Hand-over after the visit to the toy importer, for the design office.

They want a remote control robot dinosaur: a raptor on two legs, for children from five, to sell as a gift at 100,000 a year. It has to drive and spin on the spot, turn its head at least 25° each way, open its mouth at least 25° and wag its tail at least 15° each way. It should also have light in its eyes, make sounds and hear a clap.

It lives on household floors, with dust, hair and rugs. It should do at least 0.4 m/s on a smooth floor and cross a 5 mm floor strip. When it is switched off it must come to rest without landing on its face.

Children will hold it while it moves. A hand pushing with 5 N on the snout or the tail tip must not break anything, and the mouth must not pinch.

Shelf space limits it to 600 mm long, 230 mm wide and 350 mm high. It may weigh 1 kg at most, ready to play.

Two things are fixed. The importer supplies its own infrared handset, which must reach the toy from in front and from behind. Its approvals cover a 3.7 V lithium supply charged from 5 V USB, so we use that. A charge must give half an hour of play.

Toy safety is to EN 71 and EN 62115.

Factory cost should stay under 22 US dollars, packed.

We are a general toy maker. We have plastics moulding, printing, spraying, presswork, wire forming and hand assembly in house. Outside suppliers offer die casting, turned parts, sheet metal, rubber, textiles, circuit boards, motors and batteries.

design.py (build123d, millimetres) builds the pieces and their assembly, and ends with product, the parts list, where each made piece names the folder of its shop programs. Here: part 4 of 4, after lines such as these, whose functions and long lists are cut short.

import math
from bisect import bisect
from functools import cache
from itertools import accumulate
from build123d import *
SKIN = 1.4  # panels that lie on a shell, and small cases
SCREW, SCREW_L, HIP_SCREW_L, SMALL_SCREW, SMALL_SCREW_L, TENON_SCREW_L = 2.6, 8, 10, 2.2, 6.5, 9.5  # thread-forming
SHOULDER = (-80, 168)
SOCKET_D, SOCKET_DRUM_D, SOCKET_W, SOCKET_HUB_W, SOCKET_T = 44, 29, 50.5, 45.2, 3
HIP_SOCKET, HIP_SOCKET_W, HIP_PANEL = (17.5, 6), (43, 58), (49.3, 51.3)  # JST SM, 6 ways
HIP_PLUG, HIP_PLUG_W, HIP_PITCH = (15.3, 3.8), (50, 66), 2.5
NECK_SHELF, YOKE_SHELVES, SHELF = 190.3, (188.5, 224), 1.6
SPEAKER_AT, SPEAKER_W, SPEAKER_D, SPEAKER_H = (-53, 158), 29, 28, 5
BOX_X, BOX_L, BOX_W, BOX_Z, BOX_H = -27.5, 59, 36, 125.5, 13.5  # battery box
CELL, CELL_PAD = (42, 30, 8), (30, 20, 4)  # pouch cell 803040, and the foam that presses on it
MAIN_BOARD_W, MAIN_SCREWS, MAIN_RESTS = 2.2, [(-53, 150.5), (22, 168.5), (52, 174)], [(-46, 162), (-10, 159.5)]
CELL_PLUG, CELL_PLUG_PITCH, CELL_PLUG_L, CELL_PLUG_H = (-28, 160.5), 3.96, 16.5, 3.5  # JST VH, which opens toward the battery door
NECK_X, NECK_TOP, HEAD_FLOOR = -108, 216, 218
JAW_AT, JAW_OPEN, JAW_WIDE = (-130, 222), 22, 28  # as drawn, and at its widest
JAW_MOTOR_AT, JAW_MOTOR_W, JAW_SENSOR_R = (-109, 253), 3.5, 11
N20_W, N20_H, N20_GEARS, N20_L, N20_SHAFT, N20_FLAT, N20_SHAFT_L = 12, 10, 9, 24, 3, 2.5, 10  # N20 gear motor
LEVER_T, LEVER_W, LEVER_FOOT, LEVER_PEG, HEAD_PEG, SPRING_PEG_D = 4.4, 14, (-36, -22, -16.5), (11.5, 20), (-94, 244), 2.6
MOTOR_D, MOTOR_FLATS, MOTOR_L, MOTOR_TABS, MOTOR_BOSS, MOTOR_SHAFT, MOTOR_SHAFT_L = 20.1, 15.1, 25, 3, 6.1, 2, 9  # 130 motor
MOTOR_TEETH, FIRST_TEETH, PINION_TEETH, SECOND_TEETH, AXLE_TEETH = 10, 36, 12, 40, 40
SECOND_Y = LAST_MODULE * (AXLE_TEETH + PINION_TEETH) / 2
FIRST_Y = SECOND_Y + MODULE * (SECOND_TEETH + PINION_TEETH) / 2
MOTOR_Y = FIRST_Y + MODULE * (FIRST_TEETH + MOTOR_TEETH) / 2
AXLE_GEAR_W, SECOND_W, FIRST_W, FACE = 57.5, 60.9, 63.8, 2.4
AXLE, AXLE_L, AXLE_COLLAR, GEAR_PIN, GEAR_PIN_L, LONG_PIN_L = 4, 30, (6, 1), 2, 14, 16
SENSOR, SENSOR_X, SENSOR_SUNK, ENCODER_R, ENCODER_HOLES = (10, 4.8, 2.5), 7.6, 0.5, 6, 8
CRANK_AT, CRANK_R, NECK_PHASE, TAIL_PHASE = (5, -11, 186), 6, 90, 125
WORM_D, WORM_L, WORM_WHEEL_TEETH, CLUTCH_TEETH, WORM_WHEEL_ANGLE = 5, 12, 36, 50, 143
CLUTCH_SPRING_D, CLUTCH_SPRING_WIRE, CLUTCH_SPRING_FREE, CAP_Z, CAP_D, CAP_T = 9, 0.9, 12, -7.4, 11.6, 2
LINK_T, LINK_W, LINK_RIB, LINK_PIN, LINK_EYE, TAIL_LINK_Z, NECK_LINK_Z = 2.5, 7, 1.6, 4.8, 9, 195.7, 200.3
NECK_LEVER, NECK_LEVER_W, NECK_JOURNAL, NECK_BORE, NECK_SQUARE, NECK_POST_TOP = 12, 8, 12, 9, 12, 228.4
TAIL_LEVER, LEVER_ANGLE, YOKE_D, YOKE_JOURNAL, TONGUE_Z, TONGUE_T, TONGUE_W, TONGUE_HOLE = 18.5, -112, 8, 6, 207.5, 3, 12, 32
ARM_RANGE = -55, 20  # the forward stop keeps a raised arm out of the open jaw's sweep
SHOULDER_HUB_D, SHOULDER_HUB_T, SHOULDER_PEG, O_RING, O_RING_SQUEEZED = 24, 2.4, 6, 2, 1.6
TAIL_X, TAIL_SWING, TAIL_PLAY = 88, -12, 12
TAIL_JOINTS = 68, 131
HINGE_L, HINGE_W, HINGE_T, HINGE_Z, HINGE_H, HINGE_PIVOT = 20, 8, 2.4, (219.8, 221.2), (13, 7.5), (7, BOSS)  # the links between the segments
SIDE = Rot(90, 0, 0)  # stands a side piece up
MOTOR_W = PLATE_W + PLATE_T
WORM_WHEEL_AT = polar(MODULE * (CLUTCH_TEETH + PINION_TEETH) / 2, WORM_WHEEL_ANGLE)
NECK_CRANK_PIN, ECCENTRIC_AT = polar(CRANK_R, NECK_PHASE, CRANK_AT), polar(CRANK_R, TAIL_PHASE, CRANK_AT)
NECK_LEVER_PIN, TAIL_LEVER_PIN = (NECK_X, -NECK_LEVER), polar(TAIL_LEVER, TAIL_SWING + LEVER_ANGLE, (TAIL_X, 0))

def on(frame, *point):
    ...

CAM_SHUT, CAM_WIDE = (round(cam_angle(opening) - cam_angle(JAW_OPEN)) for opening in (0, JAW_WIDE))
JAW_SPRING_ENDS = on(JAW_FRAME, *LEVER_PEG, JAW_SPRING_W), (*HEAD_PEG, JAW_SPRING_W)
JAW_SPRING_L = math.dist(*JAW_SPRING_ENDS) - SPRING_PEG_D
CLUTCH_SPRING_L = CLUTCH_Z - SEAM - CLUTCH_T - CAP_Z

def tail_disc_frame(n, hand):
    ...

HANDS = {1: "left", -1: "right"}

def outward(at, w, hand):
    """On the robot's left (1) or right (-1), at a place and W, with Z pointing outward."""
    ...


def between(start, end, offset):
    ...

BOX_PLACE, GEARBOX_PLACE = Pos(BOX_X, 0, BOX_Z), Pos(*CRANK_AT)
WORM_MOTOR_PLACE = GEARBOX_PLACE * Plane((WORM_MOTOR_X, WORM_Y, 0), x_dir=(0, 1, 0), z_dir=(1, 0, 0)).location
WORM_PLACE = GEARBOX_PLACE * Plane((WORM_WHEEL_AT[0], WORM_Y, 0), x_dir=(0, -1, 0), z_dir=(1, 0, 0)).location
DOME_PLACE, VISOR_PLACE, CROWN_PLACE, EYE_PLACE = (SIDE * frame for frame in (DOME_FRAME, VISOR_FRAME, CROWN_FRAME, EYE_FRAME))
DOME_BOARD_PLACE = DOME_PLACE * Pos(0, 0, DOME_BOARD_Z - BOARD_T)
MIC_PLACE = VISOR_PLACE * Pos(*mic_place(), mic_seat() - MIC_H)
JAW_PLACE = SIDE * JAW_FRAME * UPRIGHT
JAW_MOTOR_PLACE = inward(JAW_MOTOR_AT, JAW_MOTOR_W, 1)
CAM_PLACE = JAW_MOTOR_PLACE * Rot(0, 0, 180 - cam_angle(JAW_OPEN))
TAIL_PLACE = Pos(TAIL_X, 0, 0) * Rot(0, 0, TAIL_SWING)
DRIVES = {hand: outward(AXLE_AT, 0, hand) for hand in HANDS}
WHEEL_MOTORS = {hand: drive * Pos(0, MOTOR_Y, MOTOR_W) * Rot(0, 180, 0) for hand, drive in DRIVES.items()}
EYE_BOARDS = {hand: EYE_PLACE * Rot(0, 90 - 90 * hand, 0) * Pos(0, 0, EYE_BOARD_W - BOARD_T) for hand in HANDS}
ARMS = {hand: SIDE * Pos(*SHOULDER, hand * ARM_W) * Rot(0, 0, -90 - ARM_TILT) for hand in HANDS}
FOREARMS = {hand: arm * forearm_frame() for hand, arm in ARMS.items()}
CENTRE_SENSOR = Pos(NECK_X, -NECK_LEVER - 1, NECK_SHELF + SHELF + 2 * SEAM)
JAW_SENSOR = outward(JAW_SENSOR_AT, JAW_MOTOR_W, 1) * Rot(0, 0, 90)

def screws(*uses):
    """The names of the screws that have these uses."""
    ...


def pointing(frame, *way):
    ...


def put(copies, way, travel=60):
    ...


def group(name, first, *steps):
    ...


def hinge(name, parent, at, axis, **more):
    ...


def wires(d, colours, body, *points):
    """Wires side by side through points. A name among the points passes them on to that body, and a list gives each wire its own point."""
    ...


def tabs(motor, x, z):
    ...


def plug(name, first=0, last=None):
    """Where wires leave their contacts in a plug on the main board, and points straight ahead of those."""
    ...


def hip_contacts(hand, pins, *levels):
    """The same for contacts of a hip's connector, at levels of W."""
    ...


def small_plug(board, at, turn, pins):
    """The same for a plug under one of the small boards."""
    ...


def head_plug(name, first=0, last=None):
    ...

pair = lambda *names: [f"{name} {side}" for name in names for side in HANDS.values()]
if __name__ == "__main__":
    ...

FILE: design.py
    moulded = {
        ("ABS", "#f4f4f6 plastic"): [*pair("Torso", "Head", "Leg inner", "Leg outer", "Thigh cover", "Forearm inner", "Forearm outer"), "Brow", "Cheek plate",
                                     "Jaw", "Tongue", "Shoulder outer", "Shoulder inner", "Tail root top", "Tail middle top", "Tail tip top",
                                     "Tail plate large", "Tail plate small", "Gear case", "Motor plate", "Gearbox case", "Gearbox lid"],
        ("ABS", "#161618 plastic"): [*pair("Flank", "Eye", "Claw", "Spur"), "Crown", "Partition", "Elbow collar", "Battery box", "Battery door", "Wheel hub",
                                     "Tail root bottom", "Tail middle bottom", "Tail tip bottom"],
        ("ABS", "#b9bbc0 plastic"): ["Upper arm", "Teeth"],
        ("ABS", "#1478be paint"): [*pair("Root strip", "Middle strip", "Tip strip"), "Cheek disc", "Knee disc", "Thigh stud", "Rump disc", "Foot cap",
                                   "Forearm plate", "Rump stud", "Tail disc large", "Tail disc small", "Tail stud large", "Tail stud small"],
        ("PC", "#08080a plastic"): ["Visor"], ("PC", "#f4f4f6 plastic"): ["Jaw lever"], ("PC", "#28b4f0 plastic"): ["Dome"],
        ("PC", "#f0e614 plastic"): pair("Eye guide"), ("PC", "clear"): pair("Eye lens"),
        ("PVC", "#1c1c1e plastic"): ["Horn"], ("TPE", "black rubber"): ["Tyre"], ("PA6", "#ecebe4 plastic"): ["Clutch plate"],
        ("acetal (POM)", "#ecebe4 plastic"): ["Motor pinion", "First gear", "Second gear", "Axle gear", "Worm wheel", "Clutch gear", "Clutch cap", "Crank",
                                              "Neck link", "Tail link", "Jaw cam", "Neck post"],
        ("acetal (POM)", "#161618 plastic"): ["Tail yoke", "Tail hinge", "Tip hinge"],
        ("spring steel", "steel"): ["Clutch spring", "Jaw spring"], ("steel C45", "nickel"): ["Axle", "Jaw pin"],
        ("FR4", "green"): ["Main board", "Head board", "Eye board", "Dome board"]}
    motor = "small brushed DC motor 130, 3.7 V, 9000 rpm, 6 mN m stall, with knurled shaft and suppression capacitor"
    gear_motor = "N20 gear motor, 3 V, 100 rpm, 0.12 N m stall"
    pieces = {name: {"folder": name.lower().replace(" ", "_"), "material": material, "finish": finish} for (material, finish), names in moulded.items()
              for name in names} | {
        "Motor": {"bought": motor, "material": "steel", "finish": "zinc steel", "grams": 16.6},
        "Motor shaft": {"bought": motor, "material": "steel", "finish": "steel", "grams": 0.3},
        "Jaw motor": {"bought": gear_motor, "material": "steel", "finish": "zinc steel", "grams": 8.5},
        "Jaw motor shaft": {"bought": gear_motor, "material": "steel", "finish": "steel", "grams": 0.7},
        "Worm": {"bought": "toy worm, module 0.5, single start, 6 x 12, bore 2", "material": "acetal", "finish": "#ecebe4 plastic", "grams": 0.3},
        "Cell": {"bought": "high-rate lithium pouch cell 803040, 3.7 V, 1 Ah, 5 A peak, with protection board, PTC fuse and 10 A JST VH plug",
                 "material": "aluminium", "finish": "aluminium", "grams": 20},
        "Cell pad": {"bought": "self-adhesive foam pad 30 x 20 x 4", "material": "foam", "finish": "black", "grams": 0.2},
        "Speaker": {"bought": "film-cone loudspeaker, 28 mm, 8 ohm, 0.5 W", "material": "steel", "finish": "zinc steel", "grams": 5.4},
        "Microphone": {"bought": "electret microphone capsule 4 x 1.5, 3.3 V, 0.5 mA", "material": "aluminium", "finish": "aluminium", "grams": 0.06},
        "Sensor": {"bought": "reflective optical sensor ITR8307 on a carrier, 3.3 V, 10 mA", "material": "FR4", "finish": "black plastic", "grams": 0.3},
        "Hip socket": {"bought": "JST SM panel connector, 6 ways, 3 A", "material": "nylon", "finish": "black plastic", "grams": 1.4},
        "Hip plug": {"bought": "JST SM latching plug, 6 ways, 3 A", "material": "nylon", "finish": "black plastic", "grams": 1.3},
        "Bush": {"bought": "flanged sintered bronze bush 4 x 7 x 4, flange 9 x 1", "material": "bronze", "finish": "bronze", "grams": 0.9},
        "Gear pin": {"bought": f"ISO2338 {GEAR_PIN}x{GEAR_PIN_L}"}, "Long pin": {"bought": f"ISO2338 {GEAR_PIN}x{LONG_PIN_L}"},
        "Friction ring": {"bought": f"ORING {SHOULDER_PEG}x{O_RING}"}, "Washer": {"bought": "ISO7089 M2.5"},
        "Shoulder washer": {"bought": "large or penny washer ISO7093 M3, 9 x 0.8, zinc steel", "material": "steel", "finish": "zinc steel", "grams": 0.35},
        "Keeper": {"bought": "nylon retaining washer for a 2.2 screw, 4.8 x 0.5", "material": "nylon", "finish": "white plastic", "grams": 0.01},
        "Screw": {"bought": f"TAPPING {SCREW}x{SCREW_L}"}, "Long screw": {"bought": f"TAPPING {SCREW}x{HIP_SCREW_L}"},
        "Small screw": {"bought": f"TAPPING {SMALL_SCREW}x{SMALL_SCREW_L}"}, "Tenon screw": {"bought": f"TAPPING {SMALL_SCREW}x{TENON_SCREW_L}"}}

    ones = lambda *names: [f"{name}-1" for name in names]
    twos = lambda *names: [f"{name}-{k}" for name in names for k in (1, 2)]
    UP, DOWN, LEFT, RIGHT, BACK = (0, 0, 1), (0, 0, -1), (0, -1, 0), (0, 1, 0), (1, 0, 0)
    segments, links = ("root", "middle", "tip"), ones("Tail hinge", "Tip hinge")
    shells = [ones(f"Tail {name} top", f"Tail {name} bottom", *pair(f"{name.title()} strip")) + screws(f"tail {n} front", f"tail {n} rear")
              for n, name in enumerate(segments)]
    bodies = {"torso": ones("Torso left"),
              "crank": ones("Crank", "Clutch gear", "Clutch plate", "Clutch spring", "Clutch cap", "Washer") + screws("clutch", "crank pin"),
              "worm wheel": ones("Worm wheel"), "worm": ["Worm-1", "Motor shaft-3"], "neck link": ones("Neck link"), "tail link": ones("Tail link"),
              "neck": ones("Neck post", *pair("Head", "Eye", "Eye lens", "Eye guide"), "Visor", "Partition", "Brow", "Microphone", "Head board", "Crown",
                           "Jaw motor", "Jaw spring") + twos("Horn", "Eye board", "Cheek plate", "Cheek disc")
              + ["Washer-2", "Sensor-6"] + screws("head", "left eye", "right eye", "neck lever"),
              "jaw cam": ones("Jaw motor shaft", "Jaw cam"), "jaw": ones("Jaw lever", "Jaw pin", "Jaw", "Tongue", "Teeth"),
              "tail root": shells[0] + ones("Tail yoke", "Tail stud large") + twos("Tail plate large", "Tail disc large") + ["Washer-3"] + screws("yoke"),
              "tail middle": shells[1] + links[:1] + ones("Tail stud small") + twos("Tail plate small", "Tail disc small"), "tail tip": shells[2] + links[1:]}
    joints = [hinge("crank", "torso", CRANK_AT, UP), hinge("worm wheel", "torso", on(GEARBOX_PLACE, *WORM_WHEEL_AT, 0), UP),
              hinge("worm", "torso", on(WORM_PLACE, 0, 0, 0), BACK),
              hinge("neck link", "crank", (*NECK_CRANK_PIN, NECK_LINK_Z + LINK_T / 2), UP),
              hinge("tail link", "crank", (*ECCENTRIC_AT, TAIL_LINK_Z + LINK_T / 2), UP),
              hinge("neck", "torso", (NECK_X, 0, NECK_TOP - 1), UP), hinge("jaw cam", "neck", on(CAM_PLACE, 0, 0, 0), LEFT),
              hinge("jaw", "neck", on(JAW_PLACE, 0, 0, 0), LEFT, range=[-JAW_OPEN, JAW_WIDE - JAW_OPEN]),
              hinge("tail root", "torso", (TAIL_X, 0, TONGUE_Z), UP),
              *(hinge(f"tail {segments[n + 1]}", f"tail {segments[n]}", on(TAIL_PLACE, x, 0, z + HINGE_T / 2), UP, range=[-TAIL_PLAY, TAIL_PLAY])
                for n, (x, z) in enumerate(zip(TAIL_JOINTS, HINGE_Z)))]
    stops = [{"joint": f"tail {segments[n + 1]}", "at": end, "between": [links[n], f"Tail {segments[n]} top-1"]} for n in (0, 1)
             for end in (-TAIL_PLAY, TAIL_PLAY)]
    couples = [{"follows": "worm wheel", "drive": "crank", "ratio": -CLUTCH_TEETH / PINION_TEETH, "between": ones("Worm wheel", "Clutch gear")},
               {"follows": "worm", "drive": "worm wheel", "ratio": WORM_WHEEL_TEETH, "between": ones("Worm", "Worm wheel")}]
    glued = [("Cell pad-1", "Battery door-1"), ("Jaw motor-1", "Head left-1"), ("Dome-1", "Torso left-1"), ("Speaker-1", "Torso right-1"),
             ("Sensor-5", "Torso left-1"), ("Sensor-6", "Head left-1"), ("Rump stud-1", "Torso left-1"), ("Partition-1", "Head board-1"),
             ("Brow-1", "Visor-1"), ("Microphone-1", "Brow-1"), ("Jaw-1", "Jaw lever-1"), ("Tongue-1", "Jaw-1"), ("Teeth-1", "Tongue-1"),
             ("Tail stud large-1", "Tail root top-1"), ("Tail stud small-1", "Tail middle top-1")]
    pressed = [("Worm-1", "Motor shaft-3"), ("Long pin-1", "Gearbox case-1"), ("Jaw cam-1", "Jaw motor shaft-1"), ("Jaw pin-1", "Jaw lever-1")]
    limbs, fitting, leads = [], [], []
    for k, (hand, side) in enumerate(HANDS.items(), 1):
        own, sided = lambda *names: [f"{name}-{k}" for name in names], lambda *names: [f"{name} {side}-1" for name in names]
        out, in_, arm = (0, -hand, 0), (0, hand, 0), ARMS[hand]
        train = [("wheel", 0, AXLE_TEETH, None, "Axle gear"), ("second gear", SECOND_Y, SECOND_TEETH, PINION_TEETH, "Second gear"),
                 ("first gear", FIRST_Y, FIRST_TEETH, PINION_TEETH, "First gear"),
                 ("motor", MOTOR_Y, None, MOTOR_TEETH, "Motor pinion")]
        bodies |= {f"{side} wheel": own("Tyre", "Wheel hub", "Axle", "Axle gear"), f"{side} second gear": own("Second gear"),
                   f"{side} first gear": own("First gear"),
                   f"{side} motor": own("Motor shaft", "Motor pinion"),
                   f"{side} shoulder": own("Shoulder inner", "Shoulder outer", "Upper arm", "Elbow collar", "Forearm plate", *pair("Claw"), "Friction ring",
                                           "Shoulder washer")
                   + sided("Forearm inner", "Forearm outer") + screws(f"{side} shoulder", f"{side} forearm")}
        joints += [hinge(f"{side} {name}", "torso", on(DRIVES[hand], 0, y, SECOND_W), RIGHT) for name, y, *_ in train]
        joints += [hinge(f"{side} shoulder", "torso", on(outward(SHOULDER, SOCKET_W - 2, hand), 0, 0, 0), LEFT, range=ARM_RANGE,
                         holds_by=own("Friction ring") + sided("Flank"))]
        stops += [{"joint": f"{side} shoulder", "at": end, "between": own("Shoulder inner") + sided("Flank")} for end in ARM_RANGE]
        couples += [{"follows": f"{side} {fast[0]}", "drive": f"{side} {slow[0]}", "ratio": -slow[2] / fast[3], "between": own(fast[4], slow[4])}
                    for slow, fast in zip(train, train[1:])]
        second = lambda *names: [f"{name}-{k + 2}" for name in names]
        glued += [sided("Flank", "Torso"), own("Rump disc") + sided("Torso"), sided("Eye", "Head"), sided("Eye guide", "Eye"), sided("Eye lens", "Eye"),
                  ["Visor-1"] + sided("Head"), ["Crown-1"] + sided("Head"), own("Cheek plate") + sided("Head"), own("Cheek disc", "Cheek plate"),
                  own("Horn") + ["Crown-1"], own("Knee disc") + sided("Thigh cover"), own("Thigh stud") + sided("Leg outer"),
                  own("Foot cap") + sided("Leg outer"), own(*pair("Spur")), own("Sensor", "Motor plate"), second("Sensor") + own("Motor plate"),
                  own("Shoulder outer", "Shoulder inner"), own("Upper arm", "Shoulder inner"), own("Elbow collar", "Upper arm"),
                  own("Forearm plate") + sided("Forearm outer"),
                  own(*pair("Claw")), own(f"Claw {side}") + sided("Forearm outer"), own(f"Claw {HANDS[-hand]}") + sided("Forearm inner"),
                  own("Tail plate large") + ["Tail root top-1"], own("Tail disc large", "Tail plate large"),
                  own("Tail plate small") + ["Tail middle top-1"], own("Tail disc small", "Tail plate small"),
                  *(sided(f"{name.title()} strip") + [f"Tail {name} top-1"] for name in segments)]
        pressed += [own("Bush", "Gear case"), *([copy, f"Motor plate-{k}"] for copy in own("Gear pin", "Motor") + second("Bush", "Gear pin")),
                    own("Motor pinion", "Motor shaft"), own("Axle gear", "Axle"), own("Wheel hub", "Axle"), own("Tyre", "Wheel hub")]
        limbs += [
            group(f"{side} axle", own("Axle"), put(own("Axle gear"), in_, 20)),
            group(f"{side} case", own("Gear case"), put(own("Bush"), in_)),
            group(f"{side} wheel", own("Wheel hub"), put(own("Tyre"), out)),
            group(f"{side} drive", own("Motor plate"), put(second("Bush"), out), put(own("Gear pin") + second("Gear pin"), in_),
                  put(own("Sensor") + second("Sensor"), out), put(own("Motor", "Motor shaft"), out),
                  *(put(copy, in_) for copy in own("Motor pinion", "First gear", "Second gear") + [f"@{side} axle", f"@{side} case"]),
                  put(screws(f"{side} case"), out), put(f"@{side} wheel", out)),
            group(f"{side} spur", own("Spur left"), put(own("Spur right"), RIGHT)),
            group(f"{side} leg", sided("Leg inner"), put(f"@{side} drive", out), put(screws(f"{side} drive"), out), put(f"@{side} spur", out),
                  put(sided("Leg outer"), out),
                  put(screws(f"{side} leg"), in_), put(own("Foot cap", "Thigh stud"), out)),
            group(f"{side} upper arm", own("Upper arm"), put(own("Elbow collar"), pointing(arm, -1, 0, 0)), put(own("Shoulder inner"), in_),
                  put(own("Shoulder outer"), out)),
            group(f"{side} arm", sided("Forearm outer"), put(f"@{side} upper arm", in_), put(sided("Forearm inner"), in_), put(screws(f"{side} forearm"), in_),
                  put(own("Claw left"), LEFT), put(own("Claw right"), RIGHT), put(own("Forearm plate"), pointing(FOREARMS[hand], 1, 1, 0))),
            group(f"{side} flank", sided("Flank"), put(f"@{side} arm", out), put(own("Friction ring"), in_), put(own("Shoulder washer"), in_),
                  put(screws(f"{side} shoulder"), in_)),
            group(f"{side} eye", sided("Eye"), put(sided("Eye guide"), in_)),
            group(f"{side} head", sided("Head"), put(f"@{side} eye", in_), put(sided("Eye lens"), out), put(own("Eye board"), in_),
                  put(screws(f"{side} eye"), in_),
                  *(put(copy, in_) for copy in (["Sensor-6", "@jaw motor"] if hand > 0 else ["@jaw lever", "Jaw spring-1", "@head board"])))]
        fitting += [put(f"@{side} flank", out), put(own("Rump disc"), out), put(f"@{side} leg", out), put(screws(f"{side} hip"), out),
                    put(own("Hip plug"), out), put(sided("Thigh cover"), out), put(screws(f"{side} knee"), out), put(own("Knee disc"), out)]
        there = lambda *points: [(x, -hand * w, z) for x, w, z in points]
        under_board = [(-4, 13, 149.5), (-2, 16, 146), (0, 11, 142.8), (0, 0, 142.3), (0, -18, 146), (0, -29, 155), (-3, -34, 166)]
        service_loop = [(-5, 17, 165), (-2, 20, 160), (9, 19, 156), (20, 26, 163), (16, 29, 171), (1, 25, 171), (-5, 30, 170)]
        to_hip = under_board if hand > 0 else service_loop
        for d, colours, first, last in ((1.2, "red black", 0, 2), (0.8, "orange white green grey", 2, 6)):
            leads += wires(d, colours, "torso", *plug(f"{side} leg", first, last), *((x - first + 1, y, z) for x, y, z in to_hip),
                           *hip_contacts(hand, range(first, last), HIP_SOCKET_W[0] - 3, HIP_SOCKET_W[0]))
        from_hip = lambda *pins: hip_contacts(hand, pins, HIP_PLUG_W[1], HIP_PLUG_W[1] + 3)
        down_leg = there((-10, 73, 165), (-10, 69, 157), (-9, 62, 140), (6, 62, 116), (7, 64, 100))
        round_can = [[on(WHEEL_MOTORS[hand], way * x, y, z) for way in (1, -1)] for x, y, z in ((6, 10.5, -18), (9, 7, -25))]
        leads += wires(1.2, "red black", "torso", *from_hip(0, 1), *down_leg, *there((9, 70, 92.5), (7, 77, 90.5)), *round_can,
                       tabs(WHEEL_MOTORS[hand], MOTOR_D / 3, -MOTOR_L - MOTOR_TABS / 2))
        for way, colour, pin in ((1, "white", 3), (-1, "green", 4)):
            leads += wires(0.8, f"orange {colour} grey", "torso", *from_hip(2, pin, 5), *((x + 2.4 * way, y, z) for x, y, z in down_leg),
                           *there((11 * way, 69, 92), (14.5 * way, 73, 85), (13.5 * way, 73.5, 74)),
                           on(DRIVES[hand], way * hand * (SENSOR_X + 3), FIRST_Y + 1, MOTOR_W - SENSOR_SUNK + SENSOR[2]))
        leads += wires(0.8, "orange yellow grey", "neck", *small_plug(EYE_BOARDS[hand], (0, 0), 0, 3), *there((-145, 11, 254), (-162, 10, 242)),
                       *head_plug(f"{side} eye"))

    tail_way, jaw_up, visor_up, crown_up = pointing(TAIL_PLACE, 1, 0, 0), *(pointing(place, 0, 0, 1) for place in (JAW_PLACE, VISOR_PLACE, CROWN_PLACE))
    tail = []
    for n in (2, 1, 0):
        name, steps = segments[n], []
        steps += [put(links[n - 1], DOWN)] if n else []
        steps += [put(f"@tail {segments[n + 1]}", DOWN)] if n < 2 else []
        steps += [put(f"Tail {name} bottom-1", DOWN), put(screws(f"tail {n} rear", f"tail {n} front" if n else ""), DOWN)]
        steps += [put(f"{name.title()} strip {side}-1", pointing(TAIL_PLACE, 0, -hand, 0)) for hand, side in HANDS.items()]
        if n < 2:
            size = ("large", "small")[n]
            steps += [put(f"Tail {trim} {size}-{k}", pointing(TAIL_PLACE * tail_disc_frame(n, hand), 0, 0, 1))
                      for k, hand in enumerate(HANDS, 1) for trim in ("plate", "disc")] + [put(f"Tail stud {size}-1", UP)]
        tail.append(group(f"tail {name}", f"Tail {name} top-1", *steps))

    product = {
        "name": "Smart Dino remote-controlled robot dinosaur", "yearly": 100000,
        # Stood up by hand, it balances on its two wheels and leans back about 11 degrees; switched off, it rests on its claws or spurs.
        "balances": True,
        "pieces": pieces, "bodies": bodies, "joints": joints, "stops": stops, "couples": couples,
        "joins": [[*copies, "glue"] for copies in glued] + [[*copies, "press"] for copies in pressed]
        + [[f"Hip plug-{k}", f"Hip socket-{k}", "snap"] for k in (1, 2)],
        "loops": [{"between": ["neck link", "neck"], "at": (*NECK_LEVER_PIN, NECK_LINK_Z + LINK_T / 2), "axis": UP},
                  {"between": ["tail link", "tail root"], "at": (*TAIL_LEVER_PIN, TAIL_LINK_Z + LINK_T / 2), "axis": UP}],
        "followers": [{"joint": "jaw", "between": ones("Jaw lever", "Jaw cam"), "toward": -1}],
        "springs": [{"copy": "Jaw spring-1", "from": ["jaw", on(SIDE * between(*JAW_SPRING_ENDS, SPRING_PEG_D / 2), 0, 0, 0)],
                     "to": ["neck", on(SIDE * between(*JAW_SPRING_ENDS, SPRING_PEG_D / 2), 0, 0, JAW_SPRING_L)]},
                    {"copy": "Clutch spring-1", "from": ["crank", on(GEARBOX_PLACE, 0, 0, CAP_Z)],
                     "to": ["crank", on(GEARBOX_PLACE, 0, 0, CAP_Z + CLUTCH_SPRING_L)]}],
        "rolls": {"along": (-1, 0, 0), "wheels": [["left wheel", "Tyre-1"], ["right wheel", "Tyre-2"]]},
        # The peaks of wheels and jaw are those at their drivers' current limits; the crank's is its clutch's.
        "drives": [*({"joint": f"{side} wheel", "by": [f"Motor-{k}", f"Motor shaft-{k}"], "rated": 0.05, "peak": 0.14, "speed": 900}
                     for k, side in enumerate(HANDS.values(), 1)),
                   {"joint": "crank", "by": ["Motor-3", "Motor shaft-3"], "rated": 0.07, "peak": 0.15, "speed": 270},
                   {"joint": "jaw cam", "by": ones("Jaw motor", "Jaw motor shaft"), "rated": 0.03, "peak": 0.045, "speed": 450}],
        # Rails: the cell gives 3.7 V and 5 A at peak, by a 10 A plug and a MOSFET that the slide switch works, the only hard stop. A buck-boost converter
        # holds 3.3 V, 0.3 A, down to 1.8 V. USB gives 5 V to the 0.3 A charger, which has a lamp; the motors stay off while it is plugged in.
        # Two HR8833 on the main board limit the motors' currents: 1.25 A for each wheel, by the leg cables and hip connectors; 1 A for neck and tail, by the
        # body cable; 0.3 A for the jaw, by the head cable through the head board. With 0.4 A for the converter and 0.3 A for speaker and dome, that is 4.5 A.
        # The controller turns off a motor whose sensor stays still. Each wheel has two sensors in quadrature, by its leg cable; the neck's centre sensor
        # goes by the body cable. Speaker: PAM8302 amplifier. Dome lamps and the rear infrared receiver: the controller, by the dome cable.
        # Eyes, the jaw cam's sensor, infrared lamps, front receivers and microphone: the head board's controller, by the head cable.
        "cables": [
            *leads,
            *wires(1.6, "red black", "torso", *([(CELL_PLUG[0] + way * CELL_PLUG_PITCH / 2, CELL_PLUG_H - MAIN_BOARD_W, CELL_PLUG[1] - CELL_PLUG_L - down)
                                                 for way in (-1, 1)] for down in (0, 1)),  # the cell's plus goes to pin 2, its minus to pin 1
                   (-28, 6, 140.2), (-27, 14, 143), (-21, 20, 147), (-14, 14, 144), on(BOX_PLACE, CELL[0] / 2 - 4, 7, BOX_H - SKIN)),
            *wires(1.2, "red black", "torso", *plug("body", 0, 2), (-26, 15, 169.5), (-40, 18, 172), (-52, 14, 178), (-52, 11, 184),
                   tabs(WORM_MOTOR_PLACE, MOTOR_D / 3, -MOTOR_L - MOTOR_TABS)),
            *wires(0.8, "orange white grey", "torso", *plug("body", 2), (-33, 12.5, 172), (-50, 9, 174), (-70, -2, 186), (-88, -13, 193.3),
                   on(CENTRE_SENSOR, SENSOR[0] / 2, 0, SENSOR[2] / 2)),
            *wires(1, "yellow black", "torso", *plug("speaker"), (-55, 15, 169), (-66, 19, 170), (-79, 20, 170), (-86, 20, 163), (-79, 20, 156),
                   (-66, 17, 157), (-54, 18, 158), (SPEAKER_AT[0] + 4, SPEAKER_W - SPEAKER_H, SPEAKER_AT[1])),
            *wires(0.8, "red blue orange white", "torso", *plug("dome"), (36, 15, 173), (40, 15, 194), (22, 12, 208), (-4, 4, 211),
                   *small_plug(DOME_BOARD_PLACE, (0, 0), 0, 4)[::-1]),
            *wires(0.8, "red black orange green blue grey", "torso", *plug("head"), (-44, 9, 165), (-54, 11, 162), (-75, 6, 165), (-98, 0, 169),
                   (NECK_X, 0, 184), "neck", (NECK_X, 0, NECK_SHELF), (NECK_X, 0, NECK_POST_TOP - 2), (-109, -3, 231.5), (-118, -11, 235), (-138, -12, 238),
                   (-160, -5, 246), *head_plug("main")),
            *wires(0.8, "red black", "neck", tabs(JAW_MOTOR_PLACE, 4, -N20_L - 2), (JAW_MOTOR_AT[0], -29.7, 249.5), (JAW_MOTOR_AT[0], -29.5, 244),
                   (-116, -25, 238), (-150, -17, 237), (-166, -9, 232), *head_plug("jaw", 0, 2)),
            *wires(0.8, "orange white grey", "neck", on(JAW_SENSOR, -SENSOR[0] / 2, 0, 0.4), (-98, -4.2, 245.5), (-101, -9, 242), (-118, -17, 240),
                   (-150, -15, 239), (-166, -7, 233), *head_plug("jaw", 2)),
            *wires(0.8, "white black", "neck", tabs(MIC_PLACE, 1, 0), tabs(MIC_PLACE, 1, -3), (-156, 4, 262), (-160, 6, 243), *head_plug("microphone"))],

        # Each lead is a finished harness, plugged in while its socket lies open: those of the main board before the torso is closed, with the head lead drawn
        # through the neck post; those of the head board before the head is closed, the microphone's before the visor goes on; each leg's at its hip, before
        # the thigh cover goes on; the cell's through the battery box. The leads of the speaker and the right hip, which sit in the torso's right half,
        # have service loops, so that this half stands off while they are plugged in.
        "order": [
            group("jaw lever", "Jaw lever-1", put("Jaw pin-1", LEFT)), group("jaw motor", ones("Jaw motor", "Jaw motor shaft"), put("Jaw cam-1", RIGHT)),
            group("head board", "Head board-1", put("Partition-1", (-1, 0, 0))), *limbs, *tail,
            group("worm motor", ["Motor-3", "Motor shaft-3"], put("Worm-1", BACK)),
            group("crank", "Crank-1", *(put(copy, DOWN) for copy in ones("Tail link", "Gearbox lid", "Clutch gear", "Clutch plate", "Clutch spring",
                                                                         "Clutch cap")), put(screws("clutch"), DOWN)),
            group("mechanism", "Gearbox case-1", put("Long pin-1", UP), put("Worm wheel-1", UP), put("@worm motor", UP), put("@crank", UP),
                  put(screws("gearbox"), UP), put("Neck link-1", UP), put("Washer-1", UP), put(screws("crank pin"), UP),
                  {"put": ["Neck post-1"], "path": [(0, 0, -3.5), (0, 40, 0)]}, put("Washer-2", UP), put(screws("neck lever"), UP),
                  put("Tail yoke-1", UP), put("Washer-3", DOWN), put(screws("yoke"), DOWN)),
            group("dome", "Dome-1", put("Dome board-1", pointing(DOME_PLACE, 0, 0, -1)), put(screws("dome"), pointing(DOME_PLACE, 0, 0, -1))),
            group("door", "Battery door-1", put("Cell pad-1", UP), put(screws("door"), DOWN), put(twos("Keeper"), UP)),
            group("right torso", "Torso right-1", put("Speaker-1", LEFT), put("Hip socket-2", RIGHT)),
            group("brow", "Brow-1", put("Microphone-1", pointing(VISOR_PLACE, 0, 0, -1))), group("visor", "Visor-1", put("@brow", visor_up)),
            group("crown", "Crown-1", put(twos("Horn"), crown_up)),
            group("tongue", "Tongue-1", put("Teeth-1", pointing(JAW_PLACE, 0, 0, -1))), group("jaw", "Jaw-1", put("@tongue", jaw_up)),
            {"put": ["Torso left-1"]}, put("Hip socket-1", LEFT), put("Sensor-5", RIGHT), put("Main board-1", RIGHT), put(screws("main board"), RIGHT),
            put("Battery box-1", RIGHT), put("@mechanism", RIGHT, 90), put("@dome", RIGHT),
            put("@right torso", RIGHT), put(screws("torso"), RIGHT), put("Rump stud-1", UP), *fitting,
            put("@right head", RIGHT), put("@left head", LEFT), put(screws("head"), RIGHT),
            *(put(f"Cheek {name}-{k}", way) for k, way in ((1, LEFT), (2, RIGHT)) for name in ("plate", "disc")),
            put("@visor", visor_up), put("@crown", crown_up),
            {"put": ["@jaw"], "path": [pointing(JAW_PLACE, 0, 0, -13), pointing(JAW_PLACE, -80, 0, 0)]},
            put("@tail root", tail_way), put(screws("tail 0 front"), DOWN), put("Cell-1", DOWN), put("@door", DOWN)],
        "show": [{"light": True, "move": {"roll": 160, "jaw cam": CAM_SHUT}, "seconds": 1.5},
                 {"move": {"crank": 180, "jaw cam": CAM_WIDE, "tail middle": -TAIL_PLAY, "tail tip": -TAIL_PLAY}, "seconds": 1.2, "steady": True},
                 {"move": {"crank": 360, "jaw cam": CAM_SHUT + 360, "tail middle": TAIL_PLAY, "tail tip": TAIL_PLAY}, "seconds": 1.2, "steady": True},
                 {"move": {"left shoulder": -50, "right shoulder": -50, "jaw cam": CAM_WIDE + 360}, "seconds": 1.2},
                 {"move": {"roll": 0, "jaw cam": 720, "left shoulder": 0, "right shoulder": 0, "tail middle": 0, "tail tip": 0}, "seconds": 1.5}],
        "spec": {"size": [522, 205, 310], "grams": 900, "volts": 3.7, "run_hours": 0.5}}
